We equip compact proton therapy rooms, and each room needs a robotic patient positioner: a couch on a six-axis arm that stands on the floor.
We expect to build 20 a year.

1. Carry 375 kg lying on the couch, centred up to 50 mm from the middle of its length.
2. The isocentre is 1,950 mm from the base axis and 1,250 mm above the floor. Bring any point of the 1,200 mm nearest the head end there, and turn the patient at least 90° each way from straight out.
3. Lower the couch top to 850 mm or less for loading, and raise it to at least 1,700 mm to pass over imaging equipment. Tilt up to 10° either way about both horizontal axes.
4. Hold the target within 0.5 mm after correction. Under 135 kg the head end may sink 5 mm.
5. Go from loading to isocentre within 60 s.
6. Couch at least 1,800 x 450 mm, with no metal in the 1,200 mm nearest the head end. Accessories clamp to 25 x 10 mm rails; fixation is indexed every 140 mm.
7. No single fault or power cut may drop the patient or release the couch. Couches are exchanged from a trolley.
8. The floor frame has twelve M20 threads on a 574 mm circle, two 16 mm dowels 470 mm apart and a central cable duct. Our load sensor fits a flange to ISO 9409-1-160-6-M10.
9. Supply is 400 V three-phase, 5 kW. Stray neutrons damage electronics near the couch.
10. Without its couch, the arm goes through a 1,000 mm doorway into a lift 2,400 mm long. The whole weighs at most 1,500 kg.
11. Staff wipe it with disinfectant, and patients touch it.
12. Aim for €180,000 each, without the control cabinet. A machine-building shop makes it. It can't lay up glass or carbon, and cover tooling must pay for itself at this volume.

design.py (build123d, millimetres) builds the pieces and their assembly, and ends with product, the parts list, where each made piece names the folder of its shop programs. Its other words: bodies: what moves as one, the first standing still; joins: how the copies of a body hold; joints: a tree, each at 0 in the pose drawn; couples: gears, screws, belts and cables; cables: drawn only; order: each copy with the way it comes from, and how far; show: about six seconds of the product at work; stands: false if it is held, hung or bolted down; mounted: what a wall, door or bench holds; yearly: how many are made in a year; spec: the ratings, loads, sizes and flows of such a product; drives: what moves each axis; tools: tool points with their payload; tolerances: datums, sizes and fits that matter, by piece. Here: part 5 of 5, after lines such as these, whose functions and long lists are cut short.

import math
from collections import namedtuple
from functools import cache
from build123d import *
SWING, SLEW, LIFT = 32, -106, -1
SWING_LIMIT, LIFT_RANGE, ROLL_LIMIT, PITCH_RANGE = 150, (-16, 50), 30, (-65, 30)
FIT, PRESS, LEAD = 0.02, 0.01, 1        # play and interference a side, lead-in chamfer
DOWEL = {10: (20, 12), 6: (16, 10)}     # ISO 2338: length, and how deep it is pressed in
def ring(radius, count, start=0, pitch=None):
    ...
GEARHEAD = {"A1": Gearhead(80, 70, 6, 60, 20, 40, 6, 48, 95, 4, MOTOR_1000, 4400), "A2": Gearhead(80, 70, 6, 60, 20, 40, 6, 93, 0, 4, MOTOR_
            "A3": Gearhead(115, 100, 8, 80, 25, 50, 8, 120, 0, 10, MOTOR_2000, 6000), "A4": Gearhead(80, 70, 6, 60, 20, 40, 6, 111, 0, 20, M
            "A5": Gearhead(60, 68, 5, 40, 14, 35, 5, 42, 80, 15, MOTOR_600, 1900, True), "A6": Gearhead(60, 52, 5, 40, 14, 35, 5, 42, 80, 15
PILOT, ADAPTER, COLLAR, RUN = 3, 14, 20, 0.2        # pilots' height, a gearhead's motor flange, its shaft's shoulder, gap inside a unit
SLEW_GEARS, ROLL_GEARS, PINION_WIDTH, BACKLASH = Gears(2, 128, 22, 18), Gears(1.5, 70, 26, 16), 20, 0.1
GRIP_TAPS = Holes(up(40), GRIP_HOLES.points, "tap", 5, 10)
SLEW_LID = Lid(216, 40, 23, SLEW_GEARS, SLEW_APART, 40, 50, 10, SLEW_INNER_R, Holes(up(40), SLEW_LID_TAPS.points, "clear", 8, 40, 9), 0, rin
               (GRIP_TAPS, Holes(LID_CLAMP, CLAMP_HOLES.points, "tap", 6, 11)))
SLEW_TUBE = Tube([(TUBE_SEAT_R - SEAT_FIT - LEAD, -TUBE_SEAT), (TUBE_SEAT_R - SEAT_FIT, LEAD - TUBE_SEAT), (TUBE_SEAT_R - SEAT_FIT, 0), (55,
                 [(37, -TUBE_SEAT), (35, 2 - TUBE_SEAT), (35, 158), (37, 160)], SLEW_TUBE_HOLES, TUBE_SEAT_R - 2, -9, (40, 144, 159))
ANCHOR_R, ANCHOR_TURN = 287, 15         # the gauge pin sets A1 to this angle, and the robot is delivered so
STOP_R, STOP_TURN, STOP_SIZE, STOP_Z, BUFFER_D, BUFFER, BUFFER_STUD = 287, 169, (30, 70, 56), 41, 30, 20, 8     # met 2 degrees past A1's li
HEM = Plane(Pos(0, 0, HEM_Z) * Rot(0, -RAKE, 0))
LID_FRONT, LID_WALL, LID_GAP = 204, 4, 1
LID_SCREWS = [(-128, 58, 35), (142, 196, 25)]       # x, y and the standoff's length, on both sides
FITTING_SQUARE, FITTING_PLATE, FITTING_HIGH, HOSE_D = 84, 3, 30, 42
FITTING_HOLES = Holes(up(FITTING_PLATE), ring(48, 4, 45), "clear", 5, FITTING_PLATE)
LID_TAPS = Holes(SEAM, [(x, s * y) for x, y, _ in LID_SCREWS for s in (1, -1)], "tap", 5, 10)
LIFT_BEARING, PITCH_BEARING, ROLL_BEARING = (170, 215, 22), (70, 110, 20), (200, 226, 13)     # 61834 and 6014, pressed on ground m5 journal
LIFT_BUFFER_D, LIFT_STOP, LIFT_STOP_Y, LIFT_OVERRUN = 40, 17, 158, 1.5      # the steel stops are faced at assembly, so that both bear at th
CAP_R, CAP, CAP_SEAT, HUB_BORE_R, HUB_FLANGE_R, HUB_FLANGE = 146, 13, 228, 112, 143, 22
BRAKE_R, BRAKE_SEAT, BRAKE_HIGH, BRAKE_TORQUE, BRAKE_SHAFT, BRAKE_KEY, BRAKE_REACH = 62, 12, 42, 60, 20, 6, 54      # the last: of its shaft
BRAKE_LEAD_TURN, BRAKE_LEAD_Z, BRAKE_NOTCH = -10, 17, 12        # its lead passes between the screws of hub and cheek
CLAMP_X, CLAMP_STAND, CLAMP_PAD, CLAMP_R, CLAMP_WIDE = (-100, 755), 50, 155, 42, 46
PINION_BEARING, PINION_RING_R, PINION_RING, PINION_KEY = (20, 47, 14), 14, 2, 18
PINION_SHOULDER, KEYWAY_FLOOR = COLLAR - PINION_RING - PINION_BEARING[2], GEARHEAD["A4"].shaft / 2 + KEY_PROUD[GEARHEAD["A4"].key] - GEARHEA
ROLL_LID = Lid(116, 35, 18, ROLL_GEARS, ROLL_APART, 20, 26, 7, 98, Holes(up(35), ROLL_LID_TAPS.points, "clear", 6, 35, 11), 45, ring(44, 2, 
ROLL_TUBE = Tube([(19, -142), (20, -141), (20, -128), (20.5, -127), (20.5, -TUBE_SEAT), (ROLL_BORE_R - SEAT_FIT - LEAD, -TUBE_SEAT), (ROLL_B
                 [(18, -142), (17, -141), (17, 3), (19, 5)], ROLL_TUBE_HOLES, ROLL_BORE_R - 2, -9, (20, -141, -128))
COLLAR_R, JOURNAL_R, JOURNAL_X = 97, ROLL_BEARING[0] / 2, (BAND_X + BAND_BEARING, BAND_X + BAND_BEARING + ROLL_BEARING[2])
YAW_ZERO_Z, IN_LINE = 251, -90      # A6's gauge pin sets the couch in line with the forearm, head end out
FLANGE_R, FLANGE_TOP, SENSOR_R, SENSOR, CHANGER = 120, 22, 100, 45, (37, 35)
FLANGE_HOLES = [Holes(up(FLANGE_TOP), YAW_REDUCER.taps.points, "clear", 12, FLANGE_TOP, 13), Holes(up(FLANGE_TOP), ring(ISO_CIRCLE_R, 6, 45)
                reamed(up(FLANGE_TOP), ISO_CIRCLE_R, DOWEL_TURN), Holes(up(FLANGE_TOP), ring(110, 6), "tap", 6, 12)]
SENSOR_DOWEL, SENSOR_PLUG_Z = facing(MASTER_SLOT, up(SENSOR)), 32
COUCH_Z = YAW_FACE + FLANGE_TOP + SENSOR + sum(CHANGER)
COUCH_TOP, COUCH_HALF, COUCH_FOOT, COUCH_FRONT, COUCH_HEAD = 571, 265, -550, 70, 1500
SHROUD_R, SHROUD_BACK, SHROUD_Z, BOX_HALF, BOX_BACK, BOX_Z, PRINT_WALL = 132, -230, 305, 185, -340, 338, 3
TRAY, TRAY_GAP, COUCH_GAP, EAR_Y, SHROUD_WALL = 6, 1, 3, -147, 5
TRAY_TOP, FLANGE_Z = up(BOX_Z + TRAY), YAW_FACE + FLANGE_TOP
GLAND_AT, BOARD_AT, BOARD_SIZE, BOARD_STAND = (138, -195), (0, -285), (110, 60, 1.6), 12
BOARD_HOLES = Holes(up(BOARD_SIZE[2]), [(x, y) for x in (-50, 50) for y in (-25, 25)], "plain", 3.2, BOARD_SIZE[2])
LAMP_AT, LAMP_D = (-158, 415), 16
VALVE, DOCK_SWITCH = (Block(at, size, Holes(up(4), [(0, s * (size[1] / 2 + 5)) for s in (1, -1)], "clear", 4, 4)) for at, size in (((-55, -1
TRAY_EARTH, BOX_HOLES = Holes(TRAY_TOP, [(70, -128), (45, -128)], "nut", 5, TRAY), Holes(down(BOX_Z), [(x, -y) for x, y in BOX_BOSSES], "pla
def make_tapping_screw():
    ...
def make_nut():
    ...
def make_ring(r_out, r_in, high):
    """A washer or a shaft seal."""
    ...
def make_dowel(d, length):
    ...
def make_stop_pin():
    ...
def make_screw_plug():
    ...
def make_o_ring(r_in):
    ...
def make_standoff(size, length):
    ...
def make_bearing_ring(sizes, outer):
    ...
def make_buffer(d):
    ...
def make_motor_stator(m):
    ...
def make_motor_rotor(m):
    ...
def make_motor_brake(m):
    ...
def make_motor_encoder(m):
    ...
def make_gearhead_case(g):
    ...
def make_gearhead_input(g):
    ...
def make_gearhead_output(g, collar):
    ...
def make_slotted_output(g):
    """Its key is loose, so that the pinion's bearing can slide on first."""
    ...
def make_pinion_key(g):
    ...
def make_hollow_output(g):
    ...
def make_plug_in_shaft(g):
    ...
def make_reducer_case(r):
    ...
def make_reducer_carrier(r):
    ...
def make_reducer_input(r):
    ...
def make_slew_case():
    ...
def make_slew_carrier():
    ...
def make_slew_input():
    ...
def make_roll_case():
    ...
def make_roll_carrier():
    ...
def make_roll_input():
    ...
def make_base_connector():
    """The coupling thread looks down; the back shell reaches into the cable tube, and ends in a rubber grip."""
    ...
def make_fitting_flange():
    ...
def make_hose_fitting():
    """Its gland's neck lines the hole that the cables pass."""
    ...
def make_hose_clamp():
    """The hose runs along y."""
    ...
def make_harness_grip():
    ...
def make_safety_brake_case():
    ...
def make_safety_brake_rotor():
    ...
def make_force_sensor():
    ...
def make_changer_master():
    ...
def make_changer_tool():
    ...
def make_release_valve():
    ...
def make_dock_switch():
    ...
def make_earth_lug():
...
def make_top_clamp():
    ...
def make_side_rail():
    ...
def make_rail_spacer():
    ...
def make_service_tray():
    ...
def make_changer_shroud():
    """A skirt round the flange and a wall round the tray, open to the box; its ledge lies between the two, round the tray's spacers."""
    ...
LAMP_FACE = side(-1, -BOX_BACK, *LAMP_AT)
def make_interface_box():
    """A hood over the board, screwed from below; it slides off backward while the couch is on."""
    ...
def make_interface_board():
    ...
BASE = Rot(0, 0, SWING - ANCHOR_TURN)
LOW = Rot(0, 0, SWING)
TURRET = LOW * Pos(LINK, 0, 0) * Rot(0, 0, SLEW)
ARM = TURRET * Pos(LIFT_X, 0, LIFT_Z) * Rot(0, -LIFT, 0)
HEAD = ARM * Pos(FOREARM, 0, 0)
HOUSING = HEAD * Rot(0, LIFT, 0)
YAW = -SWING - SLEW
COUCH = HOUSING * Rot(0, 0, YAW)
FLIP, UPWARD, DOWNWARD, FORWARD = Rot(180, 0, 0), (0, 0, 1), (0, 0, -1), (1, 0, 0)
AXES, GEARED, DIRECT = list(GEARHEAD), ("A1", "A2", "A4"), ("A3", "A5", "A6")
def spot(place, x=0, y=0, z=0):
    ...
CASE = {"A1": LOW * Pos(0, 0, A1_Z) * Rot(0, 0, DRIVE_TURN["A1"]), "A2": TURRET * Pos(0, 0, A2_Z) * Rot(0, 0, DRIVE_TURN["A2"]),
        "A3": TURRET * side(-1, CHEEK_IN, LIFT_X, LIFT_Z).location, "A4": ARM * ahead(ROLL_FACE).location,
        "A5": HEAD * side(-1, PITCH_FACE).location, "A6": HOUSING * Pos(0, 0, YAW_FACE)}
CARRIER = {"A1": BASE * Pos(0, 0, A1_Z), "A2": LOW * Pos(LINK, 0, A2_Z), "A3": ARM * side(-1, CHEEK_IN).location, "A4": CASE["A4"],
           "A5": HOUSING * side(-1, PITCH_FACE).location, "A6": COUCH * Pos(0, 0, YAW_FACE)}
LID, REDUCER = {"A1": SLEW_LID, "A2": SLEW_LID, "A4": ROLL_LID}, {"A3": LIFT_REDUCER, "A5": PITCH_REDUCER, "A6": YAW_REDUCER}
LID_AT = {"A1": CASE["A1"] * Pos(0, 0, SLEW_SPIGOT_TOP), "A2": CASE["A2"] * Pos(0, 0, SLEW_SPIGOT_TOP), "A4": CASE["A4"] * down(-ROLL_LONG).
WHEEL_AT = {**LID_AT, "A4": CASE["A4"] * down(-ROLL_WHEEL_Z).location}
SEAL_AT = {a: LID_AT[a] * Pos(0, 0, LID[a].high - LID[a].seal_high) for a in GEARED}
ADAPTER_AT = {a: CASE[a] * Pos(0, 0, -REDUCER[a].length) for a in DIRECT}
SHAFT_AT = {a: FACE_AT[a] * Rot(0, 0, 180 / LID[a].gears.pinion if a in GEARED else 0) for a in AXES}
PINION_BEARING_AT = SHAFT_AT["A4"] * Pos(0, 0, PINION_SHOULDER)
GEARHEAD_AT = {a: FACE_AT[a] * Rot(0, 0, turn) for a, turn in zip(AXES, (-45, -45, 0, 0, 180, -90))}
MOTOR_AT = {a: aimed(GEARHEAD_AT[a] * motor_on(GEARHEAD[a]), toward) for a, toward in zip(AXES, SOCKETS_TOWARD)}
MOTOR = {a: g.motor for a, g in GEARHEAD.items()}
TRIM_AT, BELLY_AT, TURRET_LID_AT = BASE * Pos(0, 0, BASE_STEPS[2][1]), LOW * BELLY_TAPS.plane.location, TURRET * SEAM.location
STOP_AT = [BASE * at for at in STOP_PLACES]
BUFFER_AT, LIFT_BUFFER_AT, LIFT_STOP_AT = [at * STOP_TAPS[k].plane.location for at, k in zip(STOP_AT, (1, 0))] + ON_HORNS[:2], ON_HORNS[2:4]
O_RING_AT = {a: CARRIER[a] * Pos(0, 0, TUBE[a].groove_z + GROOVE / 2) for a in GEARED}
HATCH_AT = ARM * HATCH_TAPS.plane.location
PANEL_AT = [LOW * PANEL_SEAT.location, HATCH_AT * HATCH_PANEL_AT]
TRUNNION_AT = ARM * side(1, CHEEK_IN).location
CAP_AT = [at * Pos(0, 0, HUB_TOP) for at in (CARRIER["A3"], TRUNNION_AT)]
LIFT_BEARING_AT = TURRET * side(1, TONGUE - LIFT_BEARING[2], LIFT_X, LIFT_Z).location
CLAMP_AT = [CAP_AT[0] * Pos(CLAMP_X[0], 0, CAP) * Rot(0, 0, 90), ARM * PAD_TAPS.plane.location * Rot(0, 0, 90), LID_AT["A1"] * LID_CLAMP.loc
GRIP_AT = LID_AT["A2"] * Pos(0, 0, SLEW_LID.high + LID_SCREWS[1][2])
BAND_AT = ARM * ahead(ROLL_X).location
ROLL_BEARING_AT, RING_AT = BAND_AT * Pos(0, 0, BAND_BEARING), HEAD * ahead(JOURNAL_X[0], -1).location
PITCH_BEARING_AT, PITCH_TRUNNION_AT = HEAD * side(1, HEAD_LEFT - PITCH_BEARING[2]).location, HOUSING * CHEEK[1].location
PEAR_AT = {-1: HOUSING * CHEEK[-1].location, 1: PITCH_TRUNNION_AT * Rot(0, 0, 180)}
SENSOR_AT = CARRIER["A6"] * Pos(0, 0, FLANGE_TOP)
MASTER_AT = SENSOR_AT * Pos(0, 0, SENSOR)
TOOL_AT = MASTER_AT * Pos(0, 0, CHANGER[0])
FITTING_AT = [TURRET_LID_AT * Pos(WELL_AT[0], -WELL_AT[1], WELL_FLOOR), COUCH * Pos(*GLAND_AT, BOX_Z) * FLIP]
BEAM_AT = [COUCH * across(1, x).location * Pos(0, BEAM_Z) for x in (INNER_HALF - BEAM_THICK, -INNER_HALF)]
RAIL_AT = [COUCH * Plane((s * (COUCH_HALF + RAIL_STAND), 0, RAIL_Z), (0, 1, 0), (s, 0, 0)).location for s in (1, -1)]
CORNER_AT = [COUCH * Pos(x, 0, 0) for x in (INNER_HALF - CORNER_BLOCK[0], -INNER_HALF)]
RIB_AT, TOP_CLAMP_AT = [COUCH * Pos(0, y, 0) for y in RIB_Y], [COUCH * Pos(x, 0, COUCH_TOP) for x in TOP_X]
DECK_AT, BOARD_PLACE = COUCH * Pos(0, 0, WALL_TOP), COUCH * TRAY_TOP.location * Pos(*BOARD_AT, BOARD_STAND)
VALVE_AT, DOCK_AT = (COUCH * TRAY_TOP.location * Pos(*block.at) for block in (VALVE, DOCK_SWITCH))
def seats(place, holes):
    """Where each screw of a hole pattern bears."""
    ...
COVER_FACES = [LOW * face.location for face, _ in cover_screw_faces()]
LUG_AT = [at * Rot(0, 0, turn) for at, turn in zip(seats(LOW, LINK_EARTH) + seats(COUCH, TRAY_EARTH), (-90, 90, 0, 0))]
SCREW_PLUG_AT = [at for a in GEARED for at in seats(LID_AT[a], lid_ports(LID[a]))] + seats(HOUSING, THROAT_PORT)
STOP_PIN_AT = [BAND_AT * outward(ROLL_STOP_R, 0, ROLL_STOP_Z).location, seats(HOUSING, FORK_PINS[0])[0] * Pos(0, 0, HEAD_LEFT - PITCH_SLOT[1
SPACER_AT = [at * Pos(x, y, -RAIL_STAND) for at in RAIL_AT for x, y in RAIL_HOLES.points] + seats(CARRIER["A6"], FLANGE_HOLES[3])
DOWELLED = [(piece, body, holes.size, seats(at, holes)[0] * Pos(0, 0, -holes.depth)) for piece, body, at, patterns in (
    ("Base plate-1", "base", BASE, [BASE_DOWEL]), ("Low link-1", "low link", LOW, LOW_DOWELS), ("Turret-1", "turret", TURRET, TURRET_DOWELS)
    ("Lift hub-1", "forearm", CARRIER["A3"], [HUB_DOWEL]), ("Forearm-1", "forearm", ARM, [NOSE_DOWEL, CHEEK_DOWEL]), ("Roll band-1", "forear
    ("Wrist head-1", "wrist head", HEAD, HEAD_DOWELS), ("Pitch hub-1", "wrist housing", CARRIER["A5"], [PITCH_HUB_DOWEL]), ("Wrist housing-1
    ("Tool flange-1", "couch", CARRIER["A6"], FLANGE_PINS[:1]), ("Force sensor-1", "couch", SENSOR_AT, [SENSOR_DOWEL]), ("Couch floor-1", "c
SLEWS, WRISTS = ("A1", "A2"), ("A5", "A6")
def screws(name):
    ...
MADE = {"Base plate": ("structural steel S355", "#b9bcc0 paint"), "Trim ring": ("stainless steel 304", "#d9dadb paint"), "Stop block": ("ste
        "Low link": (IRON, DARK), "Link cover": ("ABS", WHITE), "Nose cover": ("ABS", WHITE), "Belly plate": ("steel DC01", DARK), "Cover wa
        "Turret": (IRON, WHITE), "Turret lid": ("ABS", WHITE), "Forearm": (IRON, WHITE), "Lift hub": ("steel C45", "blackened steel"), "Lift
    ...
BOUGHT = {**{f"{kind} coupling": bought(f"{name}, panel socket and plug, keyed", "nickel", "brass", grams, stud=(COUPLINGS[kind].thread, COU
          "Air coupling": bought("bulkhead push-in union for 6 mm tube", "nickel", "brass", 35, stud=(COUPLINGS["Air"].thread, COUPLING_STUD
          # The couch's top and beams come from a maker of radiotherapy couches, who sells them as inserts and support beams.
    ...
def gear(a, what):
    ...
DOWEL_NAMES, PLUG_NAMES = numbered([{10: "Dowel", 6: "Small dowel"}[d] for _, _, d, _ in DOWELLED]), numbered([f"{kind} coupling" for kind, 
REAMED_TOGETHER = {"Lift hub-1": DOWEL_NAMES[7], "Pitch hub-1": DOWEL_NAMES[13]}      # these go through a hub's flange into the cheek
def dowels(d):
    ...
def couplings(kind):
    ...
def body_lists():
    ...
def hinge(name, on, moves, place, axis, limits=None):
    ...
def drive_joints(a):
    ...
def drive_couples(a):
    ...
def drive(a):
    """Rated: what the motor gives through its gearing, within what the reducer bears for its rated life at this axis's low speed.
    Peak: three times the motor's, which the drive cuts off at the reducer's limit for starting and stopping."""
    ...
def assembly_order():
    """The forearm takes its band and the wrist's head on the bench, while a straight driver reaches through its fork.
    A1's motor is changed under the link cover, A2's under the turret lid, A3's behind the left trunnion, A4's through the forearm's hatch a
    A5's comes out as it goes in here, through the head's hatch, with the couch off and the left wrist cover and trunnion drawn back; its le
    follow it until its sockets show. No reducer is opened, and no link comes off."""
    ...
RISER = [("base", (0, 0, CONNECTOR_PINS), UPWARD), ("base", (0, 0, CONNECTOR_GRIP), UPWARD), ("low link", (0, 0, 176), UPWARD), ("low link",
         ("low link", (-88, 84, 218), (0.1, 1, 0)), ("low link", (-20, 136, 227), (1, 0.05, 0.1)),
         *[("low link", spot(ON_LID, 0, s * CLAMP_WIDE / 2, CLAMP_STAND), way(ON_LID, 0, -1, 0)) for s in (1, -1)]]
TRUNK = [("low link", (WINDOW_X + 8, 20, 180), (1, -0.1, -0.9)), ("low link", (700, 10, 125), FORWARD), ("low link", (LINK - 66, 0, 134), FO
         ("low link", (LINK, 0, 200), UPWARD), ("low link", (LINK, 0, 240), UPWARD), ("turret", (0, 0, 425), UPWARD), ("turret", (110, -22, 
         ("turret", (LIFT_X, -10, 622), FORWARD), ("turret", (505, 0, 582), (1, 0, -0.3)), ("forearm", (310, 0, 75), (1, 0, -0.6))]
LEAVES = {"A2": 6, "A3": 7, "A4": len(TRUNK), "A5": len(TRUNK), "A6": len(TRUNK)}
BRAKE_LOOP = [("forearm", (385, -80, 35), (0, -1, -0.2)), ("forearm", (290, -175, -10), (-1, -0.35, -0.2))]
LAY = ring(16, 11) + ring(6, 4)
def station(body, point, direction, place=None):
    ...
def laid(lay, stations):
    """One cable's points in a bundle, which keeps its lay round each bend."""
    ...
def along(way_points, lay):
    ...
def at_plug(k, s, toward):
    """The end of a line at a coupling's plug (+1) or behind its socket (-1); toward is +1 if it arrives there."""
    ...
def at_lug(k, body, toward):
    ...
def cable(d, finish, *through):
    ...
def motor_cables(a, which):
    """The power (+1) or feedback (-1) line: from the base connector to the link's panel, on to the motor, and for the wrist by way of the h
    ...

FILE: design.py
def brake_lead():
    """The second brake pair of A3's power plug: along the harness's middle, back inside the forearm's right flank, and through cheek and hub."""
    hub = CARRIER["A3"] * Rot(0, 0, BRAKE_LEAD_TURN)
    inward = [station("forearm", (r, 0, BRAKE_LEAD_Z), (-1, 0, 0), hub) for r in (CAP_R + 20, BRAKE_R + 2)]
    return cable(4, "#e8731a plastic", at_plug(AXES.index("A3") + 1, -1, -1), *along(TRUNK + BRAKE_LOOP, (0, 0)), *inward,
                 station("forearm", (BRAKE_R - 11, 0, BRAKE_LEAD_Z + 13), UPWARD, hub), station("forearm", (BRAKE_R - 11, 0, BRAKE_SEAT + BRAKE_HIGH - 4), UPWARD, hub))


def on_tray(*rows):
    return [station("couch", *row) for row in rows]


def service_cables(k, d, finish, *end):
    """The signal cable (0), the air tube (1) or the earth wire (2): from the base connector to the link's panel, and on through the hose to the tray."""
    arrives, leaves = (at_lug(0, "low link", 1), at_lug(1, "low link", -1)) if k == 2 else (at_plug(12 + k, 1, 1), at_plug(12 + k, -1, -1))
    hose = laid(ring(4.5, 3)[k], [station("turret", (0, 0, -50), UPWARD, FITTING_AT[0]), *HOSE, *on_tray(((*GLAND_AT, BOX_Z + 2 * TRAY), UPWARD))])
    return [cable(d, finish, *along(RISER, LAY[8 + k]), arrives), cable(d, finish, leaves, *along(TRUNK[:LEAVES["A2"]], LAY[8 + k]), *hose, *end)]


def board_lead(d, header, *rows):
    """From a header of the board, up and over to what it feeds."""
    return cable(d, "grey plastic", *on_tray((plug(header), UPWARD), *rows))


def plug(header):
    return (BOARD_AT[0] + PLUGS[header][0], BOARD_AT[1] + PLUGS[header][1], BOX_Z + TRAY + BOARD_STAND + 12)


def port(block, x=0, y=0, z=0.5):
    """A point on a block's face, in shares of its size."""
    return (block.at[0] + x * block.size[0], block.at[1] + y * block.size[1], BOX_Z + TRAY + z * block.size[2])


MASTER_Y, MASTER_Z = -SENSOR_R - 12, COUCH_Z - CHANGER[1] - CHANGER[0] / 2
PLUGS = {"J1": (36, 0), "J2": (20, -21), "J3": (-16, -21), "J4": (-42, 0), "J5": (-6, 0), "J6": (14, 0)}
GREY, BLUE, EARTH = "grey plastic", "#2a62c9 plastic", "green-yellow plastic"
# About 1,200 of the hose is free past the front clamp; pulled taut round the wrist it needs 1,120 at most, anywhere in the ranges of A5 and A6.
HOSE = [station("turret", (0, 0, 11), UPWARD, FITTING_AT[0]), station("turret", (0, 0, 50), UPWARD, FITTING_AT[0]), station("turret", (-105, -150, 765), (-0.85, -0.5, 0)),
        station("turret", (-170, -245, 650), (0.25, -0.45, -0.85)), station("turret", (10, -313, 528), (1, -0.1, -0.25)),
        *[station("forearm", (0, y, CLAMP_STAND), (0, -1, 0), CLAMP_AT[0]) for y in (CLAMP_WIDE / 2, -CLAMP_WIDE / 2)], station("forearm", (350, -285, -24), (1, 0.18, 0)),
        *[station("forearm", (0, y, CLAMP_STAND), (0, -1, 0), CLAMP_AT[1]) for y in (CLAMP_WIDE / 2, -CLAMP_WIDE / 2)],
        station("wrist head", (-174, -134, -130), (1, 0.85, -0.7)), station("couch", (70, 58, -166), (1, 0.03, -0.05)), station("couch", (230, 24, -40), (0.1, -0.35, 1)),
        station("couch", (0, 0, 70), DOWNWARD, FITTING_AT[1]), station("couch", (0, 0, 11), DOWNWARD, FITTING_AT[1])]

if __name__ == "__main__":
    assembly = Compound(children=[
        BASE * make_base_plate(),  # Base plate-1
        TRIM_AT * make_trim_ring(),  # Trim ring-1
        BASE * make_base_connector(),  # Base connector-1
        *[at * make_stop_block() for at in STOP_AT],  # Stop block
        *[at * make_buffer(BUFFER_D) for at in BUFFER_AT],  # Stop buffer
        *[at * make_buffer(LIFT_BUFFER_D) for at in LIFT_BUFFER_AT],  # Lift buffer
        *[at * make_lift_stop() for at in LIFT_STOP_AT],  # Lift stop
        LOW * make_low_link(),  # Low link-1
        LOW * HEM.location * make_link_cover(),  # Link cover-1
        LOW * HEM.location * make_nose_cover(),  # Nose cover-1
        BELLY_AT * make_belly_plate(),  # Belly plate-1
        PANEL_AT[0] * make_link_panel(),  # Link panel-1
        PANEL_AT[1] * make_hatch_panel(),  # Hatch panel-1
        HATCH_AT * make_forearm_hatch(),  # Forearm hatch-1
        *couplings("Power"),  # Power coupling
        *couplings("Wrist power"),  # Wrist power coupling
        *couplings("Feedback"),  # Feedback coupling
        *couplings("Signal"),  # Signal coupling
        *couplings("Air"),  # Air coupling
        *[at * make_cover_washer() for at in COVER_FACES[:2]],  # Cover washer
        TURRET * make_turret(),  # Turret-1
        TURRET_LID_AT * make_turret_lid(),  # Turret lid-1
        *[at * make_standoff(5, LID_SCREWS[0][2]) for at in seats(TURRET, LID_TAPS)[:2]],  # Long standoff
        *[at * make_standoff(5, LID_SCREWS[1][2]) for at in seats(TURRET, LID_TAPS)[2:] + seats(LID_AT["A2"], GRIP_TAPS)],  # Short standoff
        GRIP_AT * make_harness_grip(),  # Harness grip-1
        *[at * make_hose_fitting() for at in FITTING_AT],  # Hose fitting
        *[at * make_fitting_flange() for at in FITTING_AT],  # Fitting flange
        *[at * Pos(0, 0, -FITTING_PLATE - LID_WALL) * FLIP * make_nut() for at in seats(FITTING_AT[0], FITTING_HOLES)],  # Fitting nut
        *[at * make_hose_clamp() for at in CLAMP_AT],  # Hose clamp
        ARM * make_forearm(),  # Forearm-1
        CARRIER["A3"] * make_lift_hub(),  # Lift hub-1
        CARRIER["A3"] * make_safety_brake_case(),  # Safety brake case-1
        CASE["A3"] * make_safety_brake_rotor(),  # Safety brake rotor-1
        TRUNNION_AT * make_lift_trunnion(),  # Lift trunnion-1
        CAP_AT[0] * make_right_cap(),  # Right cap-1
        CAP_AT[1] * make_left_cap(),  # Left cap-1
        LIFT_BEARING_AT * make_bearing_ring(LIFT_BEARING, True),  # Lift bearing outer ring-1
        LIFT_BEARING_AT * make_bearing_ring(LIFT_BEARING, False),  # Lift bearing inner ring-1
        BAND_AT * make_roll_band(),  # Roll band-1
        ROLL_BEARING_AT * make_bearing_ring(ROLL_BEARING, True),  # Roll bearing outer ring-1
        ROLL_BEARING_AT * make_bearing_ring(ROLL_BEARING, False),  # Roll bearing inner ring-1
        RING_AT * make_clamp_ring(),  # Clamp ring-1
        *[at * make_stop_pin() for at in STOP_PIN_AT],  # Stop pin
        *[at * make_screw_plug() for at in SCREW_PLUG_AT],  # Screw plug
        *dowels(10),  # Dowel
        *dowels(6),  # Small dowel
        HEAD * make_wrist_head(),  # Wrist head-1
        HEAD * make_head_hatch(),  # Head hatch-1
        HOUSING * make_wrist_housing(),  # Wrist housing-1
        CARRIER["A5"] * make_pitch_hub(),  # Pitch hub-1
        PITCH_TRUNNION_AT * make_pitch_trunnion(),  # Pitch trunnion-1
        PITCH_BEARING_AT * make_bearing_ring(PITCH_BEARING, True),  # Pitch bearing outer ring-1
        PITCH_BEARING_AT * make_bearing_ring(PITCH_BEARING, False),  # Pitch bearing inner ring-1
        *[at * make_wrist_cover() for at in PEAR_AT.values()],  # Wrist cover
        *[CARRIER[a] * make_slew_tube() for a in SLEWS],  # Slew cable tube
        *[O_RING_AT[a] * make_o_ring(SLEW_TUBE.groove_r) for a in SLEWS],  # Slew O-ring
        *[WHEEL_AT[a] * make_slew_wheel() for a in SLEWS],  # Slew wheel
        *[SHAFT_AT[a] * Pos(0, 0, COLLAR) * make_slew_pinion() for a in SLEWS],  # Slew pinion
        *[LID_AT[a] * make_slew_lid() for a in SLEWS],  # Slew gear lid
        *[SEAL_AT[a] * make_ring(SLEW_LID.seal_r, SLEW_LID.tube_r, SLEW_LID.seal_high) for a in SLEWS],  # Slew seal
        CARRIER["A4"] * make_roll_tube(),  # Roll cable tube-1
        O_RING_AT["A4"] * make_o_ring(ROLL_TUBE.groove_r),  # Roll O-ring-1
        WHEEL_AT["A4"] * make_roll_wheel(),  # Roll wheel-1
        SHAFT_AT["A4"] * Pos(0, 0, COLLAR) * make_roll_pinion(),  # Roll pinion-1
        PINION_BEARING_AT * make_bearing_ring(PINION_BEARING, True),  # Pinion bearing outer ring-1
        PINION_BEARING_AT * make_bearing_ring(PINION_BEARING, False),  # Pinion bearing inner ring-1

        PINION_BEARING_AT * Pos(0, 0, PINION_BEARING[2]) * make_ring(PINION_RING_R, PINION_BEARING[0] / 2 + FIT, PINION_RING),  # Pinion ring-1
        SHAFT_AT["A4"] * Pos(KEYWAY_FLOOR, 0, COLLAR) * make_pinion_key(GEARHEAD["A4"]),  # Pinion key-1
        LID_AT["A4"] * make_roll_lid(),  # Roll gear lid-1
        SEAL_AT["A4"] * make_ring(ROLL_LID.seal_r, ROLL_LID.tube_r, ROLL_LID.seal_high),  # Roll seal-1
        *[SHAFT_AT[a] * Pos(0, 0, COLLAR + PINION_WIDTH) * make_ring(12, 4.2, 2) for a in GEARED],  # Pinion washer
        ADAPTER_AT["A3"] * make_lift_adapter(),  # Lift adapter-1
        ADAPTER_AT["A5"] * make_pitch_adapter(),  # Pitch adapter-1
        ADAPTER_AT["A6"] * make_yaw_adapter(),  # Yaw adapter-1
        CASE["A1"] * make_slew_case(),  # A1 reducer case-1
        CARRIER["A1"] * make_slew_carrier(),  # A1 reducer carrier-1
        CASE["A1"] * make_slew_input(),  # A1 reducer input-1
        GEARHEAD_AT["A1"] * make_gearhead_case(GEARHEAD["A1"]),  # A1 gearhead case-1
        SHAFT_AT["A1"] * make_gearhead_output(GEARHEAD["A1"], COLLAR),  # A1 gearhead output-1
        MOTOR_AT["A1"] * make_gearhead_input(GEARHEAD["A1"]),  # A1 gearhead input-1
        MOTOR_AT["A1"] * make_motor_stator(MOTOR["A1"]),  # A1 motor stator-1
        MOTOR_AT["A1"] * make_motor_rotor(MOTOR["A1"]),  # A1 motor rotor-1
        MOTOR_AT["A1"] * make_motor_brake(MOTOR["A1"]),  # A1 motor brake-1
        MOTOR_AT["A1"] * make_motor_encoder(MOTOR["A1"]),  # A1 motor encoder-1
        CASE["A2"] * make_slew_case(),  # A2 reducer case-1
        CARRIER["A2"] * make_slew_carrier(),  # A2 reducer carrier-1
        CASE["A2"] * make_slew_input(),  # A2 reducer input-1
        GEARHEAD_AT["A2"] * make_gearhead_case(GEARHEAD["A2"]),  # A2 gearhead case-1
        SHAFT_AT["A2"] * make_gearhead_output(GEARHEAD["A2"], COLLAR),  # A2 gearhead output-1
        MOTOR_AT["A2"] * make_gearhead_input(GEARHEAD["A2"]),  # A2 gearhead input-1
        MOTOR_AT["A2"] * make_motor_stator(MOTOR["A2"]),  # A2 motor stator-1
        MOTOR_AT["A2"] * make_motor_rotor(MOTOR["A2"]),  # A2 motor rotor-1
        MOTOR_AT["A2"] * make_motor_brake(MOTOR["A2"]),  # A2 motor brake-1
        MOTOR_AT["A2"] * make_motor_encoder(MOTOR["A2"]),  # A2 motor encoder-1
        CASE["A3"] * make_reducer_case(REDUCER["A3"]),  # A3 reducer case-1
        CARRIER["A3"] * make_reducer_carrier(REDUCER["A3"]),  # A3 reducer carrier-1
        CASE["A3"] * make_reducer_input(REDUCER["A3"]),  # A3 reducer input-1
        GEARHEAD_AT["A3"] * make_gearhead_case(GEARHEAD["A3"]),  # A3 gearhead case-1
        SHAFT_AT["A3"] * make_gearhead_output(GEARHEAD["A3"], REDUCER["A3"].plate),  # A3 gearhead output-1
        MOTOR_AT["A3"] * make_gearhead_input(GEARHEAD["A3"]),  # A3 gearhead input-1
        MOTOR_AT["A3"] * make_motor_stator(MOTOR["A3"]),  # A3 motor stator-1
        MOTOR_AT["A3"] * make_motor_rotor(MOTOR["A3"]),  # A3 motor rotor-1
        MOTOR_AT["A3"] * make_motor_brake(MOTOR["A3"]),  # A3 motor brake-1
        MOTOR_AT["A3"] * make_motor_encoder(MOTOR["A3"]),  # A3 motor encoder-1
        CASE["A4"] * make_roll_case(),  # A4 reducer case-1
        CARRIER["A4"] * make_roll_carrier(),  # A4 reducer carrier-1
        CASE["A4"] * make_roll_input(),  # A4 reducer input-1
        GEARHEAD_AT["A4"] * make_gearhead_case(GEARHEAD["A4"]),  # A4 gearhead case-1
        SHAFT_AT["A4"] * make_slotted_output(GEARHEAD["A4"]),  # A4 gearhead output-1
        MOTOR_AT["A4"] * make_gearhead_input(GEARHEAD["A4"]),  # A4 gearhead input-1
        MOTOR_AT["A4"] * make_motor_stator(MOTOR["A4"]),  # A4 motor stator-1
        MOTOR_AT["A4"] * make_motor_rotor(MOTOR["A4"]),  # A4 motor rotor-1
        MOTOR_AT["A4"] * make_motor_brake(MOTOR["A4"]),  # A4 motor brake-1
        MOTOR_AT["A4"] * make_motor_encoder(MOTOR["A4"]),  # A4 motor encoder-1
        CASE["A5"] * make_reducer_case(REDUCER["A5"]),  # A5 reducer case-1
        CARRIER["A5"] * make_reducer_carrier(REDUCER["A5"]),  # A5 reducer carrier-1
        CASE["A5"] * make_reducer_input(REDUCER["A5"]),  # A5 reducer input-1
        GEARHEAD_AT["A5"] * make_gearhead_case(GEARHEAD["A5"]),  # A5 gearhead case-1
        SHAFT_AT["A5"] * make_hollow_output(GEARHEAD["A5"]),  # A5 gearhead output-1
        SHAFT_AT["A5"] * make_plug_in_shaft(GEARHEAD["A5"]),  # Plug-in shaft-1
        GEARHEAD_AT["A5"] * make_shaft_keeper(),  # Shaft keeper-1
        MOTOR_AT["A5"] * make_gearhead_input(GEARHEAD["A5"]),  # A5 gearhead input-1
        MOTOR_AT["A5"] * make_motor_stator(MOTOR["A5"]),  # A5 motor stator-1
        MOTOR_AT["A5"] * make_motor_rotor(MOTOR["A5"]),  # A5 motor rotor-1
        MOTOR_AT["A5"] * make_motor_brake(MOTOR["A5"]),  # A5 motor brake-1
        MOTOR_AT["A5"] * make_motor_encoder(MOTOR["A5"]),  # A5 motor encoder-1
        CASE["A6"] * make_reducer_case(REDUCER["A6"]),  # A6 reducer case-1
        CARRIER["A6"] * make_reducer_carrier(REDUCER["A6"]),  # A6 reducer carrier-1
        CASE["A6"] * make_reducer_input(REDUCER["A6"]),  # A6 reducer input-1
        GEARHEAD_AT["A6"] * make_gearhead_case(GEARHEAD["A6"]),  # A6 gearhead case-1
        SHAFT_AT["A6"] * make_gearhead_output(GEARHEAD["A6"], REDUCER["A6"].plate),  # A6 gearhead output-1
        MOTOR_AT["A6"] * make_gearhead_input(GEARHEAD["A6"]),  # A6 gearhead input-1
        MOTOR_AT["A6"] * make_motor_stator(MOTOR["A6"]),  # A6 motor stator-1
        MOTOR_AT["A6"] * make_motor_rotor(MOTOR["A6"]),  # A6 motor rotor-1
        MOTOR_AT["A6"] * make_motor_brake(MOTOR["A6"]),  # A6 motor brake-1
        MOTOR_AT["A6"] * make_motor_encoder(MOTOR["A6"]),  # A6 motor encoder-1
        CARRIER["A6"] * make_tool_flange(),  # Tool flange-1
        seats(CARRIER["A6"], FLANGE_HOLES[2])[0] * Pos(0, 0, -DOWEL[10][1]) * make_dowel(10, DOWEL[10][0]),  # Flange dowel-1
        SENSOR_AT * make_force_sensor(),  # Force sensor-1
        MASTER_AT * make_changer_master(),  # Changer master half-1
        TOOL_AT * make_changer_tool(),  # Changer tool half-1
        COUCH * make_couch_floor(),  # Couch floor-1
        COUCH * make_right_couch_side(),  # Right couch side-1
        COUCH * make_left_couch_side(),  # Left couch side-1
        COUCH * make_couch_end(),  # Couch end-1
        RIB_AT[0] * make_couch_front(),  # Couch front-1
        *[at * make_couch_rib() for at in RIB_AT[1:]],  # Couch rib
        COUCH * make_couch_top(),  # Couch top-1
        *[at * make_top_clamp() for at in TOP_CLAMP_AT],  # Top clamp
        *[at * make_corner_block() for at in CORNER_AT],  # Corner block
        COUCH * make_service_tray(),  # Service tray-1
        VALVE_AT * make_release_valve(),  # Release valve-1
        DOCK_AT * make_dock_switch(),  # Dock switch-1
        COUCH * make_changer_shroud(),  # Changer shroud-1
        COUCH * make_interface_box(),  # Interface box-1
        DECK_AT * make_couch_deck(),  # Couch deck-1
        *[at * make_couch_beam() for at in BEAM_AT],  # Couch beam
        *[at * make_side_rail() for at in RAIL_AT],  # Side rail
        *[at * make_rail_spacer() for at in SPACER_AT],  # Rail spacer
        BOARD_PLACE * make_interface_board(),  # Interface board-1
        *[BOARD_PLACE * Pos(x, y, -BOARD_STAND) * make_standoff(3, BOARD_STAND) for x, y in BOARD_HOLES.points],  # Board standoff
        *[at * make_earth_lug() for at in LUG_AT],  # Earth lug
        COUCH * LAMP_FACE.location * make_lamp(),  # Status lamp-1
        *[at * make_tapping_screw() for at in seats(COUCH, BOX_HOLES)],  # Box screw
        *screws("Trim screw"),  # Trim screw
        *screws("Connector screw, thread lock"),  # Connector screw, thread lock
        *screws("Stop screw"),  # Stop screw
        *screws("Tube screw, thread lock"),  # Tube screw, thread lock
        *screws("Slew carrier screw"),  # Slew carrier screw
        *screws("Slew case screw"),  # Slew case screw
        *screws("Slew wheel screw, thread lock"),  # Slew wheel screw, thread lock
        *screws("Slew lid screw"),  # Slew lid screw
        *screws("Gearhead screw"),  # Gearhead screw
        *screws("Pinion screw, thread lock"),  # Pinion screw, thread lock
        *screws("Motor screw"),  # Motor screw
        *screws("Wrist motor screw"),  # Wrist motor screw
        *screws("Belly screw, thread lock"),  # Belly screw, thread lock
        *screws("Panel screw"),  # Panel screw
        *screws("Cover screw"),  # Cover screw
        *screws("Cover tail screw"),  # Cover tail screw
        *screws("Lift stop screw, thread lock"),  # Lift stop screw, thread lock
        *screws("Lift gearhead screw"),  # Lift gearhead screw
        *screws("Lift adapter screw"),  # Lift adapter screw
        *screws("Lift reducer screw"),  # Lift reducer screw
        *screws("Lift carrier screw"),  # Lift carrier screw
        *screws("Cheek screw, thread lock"),  # Cheek screw, thread lock
        *screws("Brake screw, thread lock"),  # Brake screw, thread lock
        *screws("Cap screw"),  # Cap screw
        *screws("Clamp screw"),  # Clamp screw
        *screws("Grip screw"),  # Grip screw
        *screws("Turret lid screw"),  # Turret lid screw
        *screws("Fitting screw"),  # Fitting screw
        *screws("Roll carrier screw"),  # Roll carrier screw
        *screws("Roll wheel screw, thread lock"),  # Roll wheel screw, thread lock
        *screws("Roll lid screw"),  # Roll lid screw
        *screws("Band screw"),  # Band screw
        *screws("Clamp ring screw, thread lock"),  # Clamp ring screw, thread lock
        *screws("Pitch gearhead screw"),  # Pitch gearhead screw
        *screws("Head hatch screw"),  # Head hatch screw
        *screws("Yaw gearhead screw"),  # Yaw gearhead screw
        *screws("Wrist adapter screw"),  # Wrist adapter screw
        *screws("Wrist reducer screw"),  # Wrist reducer screw
        *screws("Pitch carrier screw"),  # Pitch carrier screw
        *screws("Pitch hub screw"),  # Pitch hub screw
        *screws("Wrist cover screw"),  # Wrist cover screw
        *screws("Flange screw, thread lock"),  # Flange screw, thread lock
        *screws("Tray screw"),  # Tray screw
        *screws("Valve screw"),  # Valve screw
        *screws("Sensor screw"),  # Sensor screw
        *screws("Changer screw"),  # Changer screw
        *screws("Couch floor screw"),  # Couch floor screw
        *screws("Couch side screw"),  # Couch side screw
        *screws("Couch end screw"),  # Couch end screw
        *screws("Beam screw"),  # Beam screw
        *screws("Rib screw"),  # Rib screw
        *screws("Rail screw"),  # Rail screw
        *screws("Deck screw"),  # Deck screw
        *screws("Couch top screw"),  # Couch top screw
        *screws("Earth screw, thread lock"),  # Earth screw, thread lock
        *screws("Board screw"),  # Board screw
    ])

product = {
    "name": "Six-axis robotic patient positioner for proton therapy",
    "yearly": 20,
    "pieces": {**{name: {"folder": name.lower().replace(" ", "_"), "material": material, "finish": finish} for name, (material, finish) in MADE.items()}, **BOUGHT},
    "bodies": body_lists(),
    "joins": [["Lift bearing inner ring-1", "Lift trunnion-1", "press"], ["Pitch bearing inner ring-1", "Pitch trunnion-1", "press"],
              ["Flange dowel-1", "Tool flange-1", "press"], *[[name, piece, "press"] for name, (piece, *_) in zip(DOWEL_NAMES, DOWELLED)], *[[name, hub, "press"] for hub, name in REAMED_TOGETHER.items()],
              ["Stop pin-1", "Roll band-1", "press"], ["Stop pin-2", "Wrist housing-1", "press"], ["Status lamp-1", "Interface box-1", "snap"], *[[gear(a, "seal"), gear(a, "gear lid"), "press"] for a in GEARED]],
    # A1, A3, A4 and A5 have stops past their limits; A2 and A6 make a full turn and bear no weight. The controller keeps the couch within 15 degrees of level and clear of the arm, and the middle of a loaded one within 2450 of A1
    "joints": [hinge("A1", "base", "low link", CARRIER["A1"], UPWARD, (-SWING_LIMIT - ANCHOR_TURN, SWING_LIMIT - ANCHOR_TURN)), hinge("A2", "low link", "turret", CARRIER["A2"], UPWARD, (-180 - SLEW, 180 - SLEW)),
               hinge("A3", "turret", "forearm", ARM, (0, -1, 0), [a - LIFT for a in LIFT_RANGE]), hinge("A4", "forearm", "wrist head", CASE["A4"], UPWARD, (-ROLL_LIMIT, ROLL_LIMIT)),
               hinge("A5", "wrist head", "wrist housing", HEAD, (0, -1, 0), [a + LIFT for a in PITCH_RANGE]), hinge("A6", "wrist housing", "couch", CASE["A6"], UPWARD, (IN_LINE - 180 - YAW, IN_LINE + 180 - YAW)),
               *[joint for a in AXES for joint in drive_joints(a)]],
    "couples": [couple for a in AXES for couple in drive_couples(a)],
    "drives": [drive(a) for a in AXES],
    "tools": [{"on": "Couch top-1", "at": spot(COUCH, 0, 550, COUCH_TOP), "payload_kg": 375}],
    "order": assembly_order(),
    "tolerances": {"Wrist head": {"features": [{"at": [sum(JOURNAL_X) / 2, 0, JOURNAL_R], "size": "h5"}]}, "together": [["Lift hub", "Forearm"], ["Pitch hub", "Wrist housing"]]},
    # Supply, all from the cabinet, by the floor duct to the base connector, and up the hollow A1 to the plugs under the link cover; each plug is keyed for its own socket:
    #   six drives on 3 x 400 V behind a 16 A breaker, 5 kVA in all; peak current A1, A2 8 A, A3 15 A, A4 6 A, A5 5 A, A6 4 A.
    #     Each motor has one orange cable (three phases, earth, brake pair) from its drive, which also earths the link that it is screwed to. A3's has a second pair, which goes on from the panel to the safety brake.
    #   24 V 6 A for the seven brakes, each on a safety output of its own; the wall and pendant stop buttons cut these, the drives' torque and both release lines, on two channels.
    #     Before each patient the drives test each brake alone at 1.3 times its rated load. If the mains fail, the cabinet's battery runs A3 and A5 to bring the patient down, from a hold-to-run key.
    #   5 V 0.2 A from each drive to its motor's two-channel absolute encoder, by one green cable.
    #   24 V 1 A, RS-485, two release lines and two reports: the grey cable, on through the black hose to J1 of the interface board.
    #     The board feeds the force sensor (J2), the changer's switches (J3) and the status lamp (J4). No two of its headers are alike.
    #     Each release line, 24 V 63 mA from a safety output of its own, passes a contact of the dock switch (J6) to one coil of the release valve (J5), whose plug has no other supply.
    #     The dock switch closes only at the coded magnet of the couch's trolley. Each of its contacts is bridged by one of the changer's (J3), which closes once the halves are 2 apart:
    #     so the lock stays open over the whole 26 of the stroke and while no couch is on, and can't be opened on a couch that is away from its trolley.
    #     The controller asks for release only while the force sensor reads no load. With release on it is in docking mode: 10 mm/s, hold-to-run, along A6's axis until the halves are clear.
    #     It moves a couch only while the lock switch reports locked and both spools report shut.
    #   Air at 6 bar, which only unlocks the changer: the blue tube, through the hose and both halves of the release valve; either half shuts it off and vents the changer.
    #   Earth: the green-yellow wire to the low link, through the hose to the tray, and over the changer's contact to the couch; the base has its anchors.
    # Nothing is unplugged to change the couch. The changer is drawn locked, with no joint
    "cables": [*[run for a in AXES for which in (1, -1) for run in motor_cables(a, which)], brake_lead(), cable(HOSE_D, "black rubber", *HOSE),
               *service_cables(0, 8, GREY, *on_tray(((92, -240, 412), (-1, -0.9, 0)), (plug("J1"), DOWNWARD))),
               *service_cables(1, 6, BLUE, *on_tray(((90, -190, 392), (-1, 0, 0)), (port(VALVE, 0.5), (-1, 0, 0)))),
               *service_cables(2, 4, EARTH, *on_tray(((108, -192, 378), (-1, 0, 0))), at_lug(2, "couch", 1)),
               cable(4, EARTH, at_lug(3, "couch", -1), *on_tray(((30, -168, 372), UPWARD), ((15, MASTER_Y, MASTER_Z), (0, 1, 0)))),
               cable(6, BLUE, *on_tray((port(VALVE, 0.35, 0.5, 0.75), (0, 1, 0)), ((-13, MASTER_Y, MASTER_Z - 3), (0, 1, 0)))),
               board_lead(5, "J2", ((18, -255, 412), (0, 1, 0)), ((0, MASTER_Y, FLANGE_Z + SENSOR_PLUG_Z), (0, 1, 0))),
               board_lead(5, "J3", ((-14, -255, 420), (0, 1, 0)), ((0, MASTER_Y, MASTER_Z + 6), (0, 1, 0))),
               board_lead(4, "J4", ((-85, -275, 410), (-1, 0.1, 0.1)), ((-130, -275, 415), (-1, -0.1, 0)), ((LAMP_AT[0], BOX_BACK + 22, LAMP_AT[1]), (0, -1, 0))),
               board_lead(5, "J5", ((-28, -238, 410), (-0.4, 1, 0)), (port(VALVE, 0, 0, 1), DOWNWARD)),
               board_lead(4, "J6", ((-20, -262, 428), (-1, 0.4, 0)), ((-95, -205, 420), (-0.5, 1, -0.2)), (port(DOCK_SWITCH, 0, 0, 1), DOWNWARD))],
    "show": [{"move": {"A3": -13, "A5": 13}, "seconds": 1}, {"move": {"A1": -55, "A2": 75, "A3": 24, "A5": -24, "A6": -20}, "seconds": 2}, {"move": {"A4": 8, "A5": -30}, "seconds": 0.7},
             {"move": {"A4": 0, "A5": -24, "A6": -80}, "seconds": 1.2}, {"move": {a: 0 for a in AXES}, "seconds": 1.8}],
    "stands": False, "mounted": ["Base plate-1"],
    "spec": {"grams": 1180000, "watts": 5000, "volts": 400, "mates": [["Base plate-1", "PCD 574"], ["Tool flange-1", "PCD 160"]]},
}
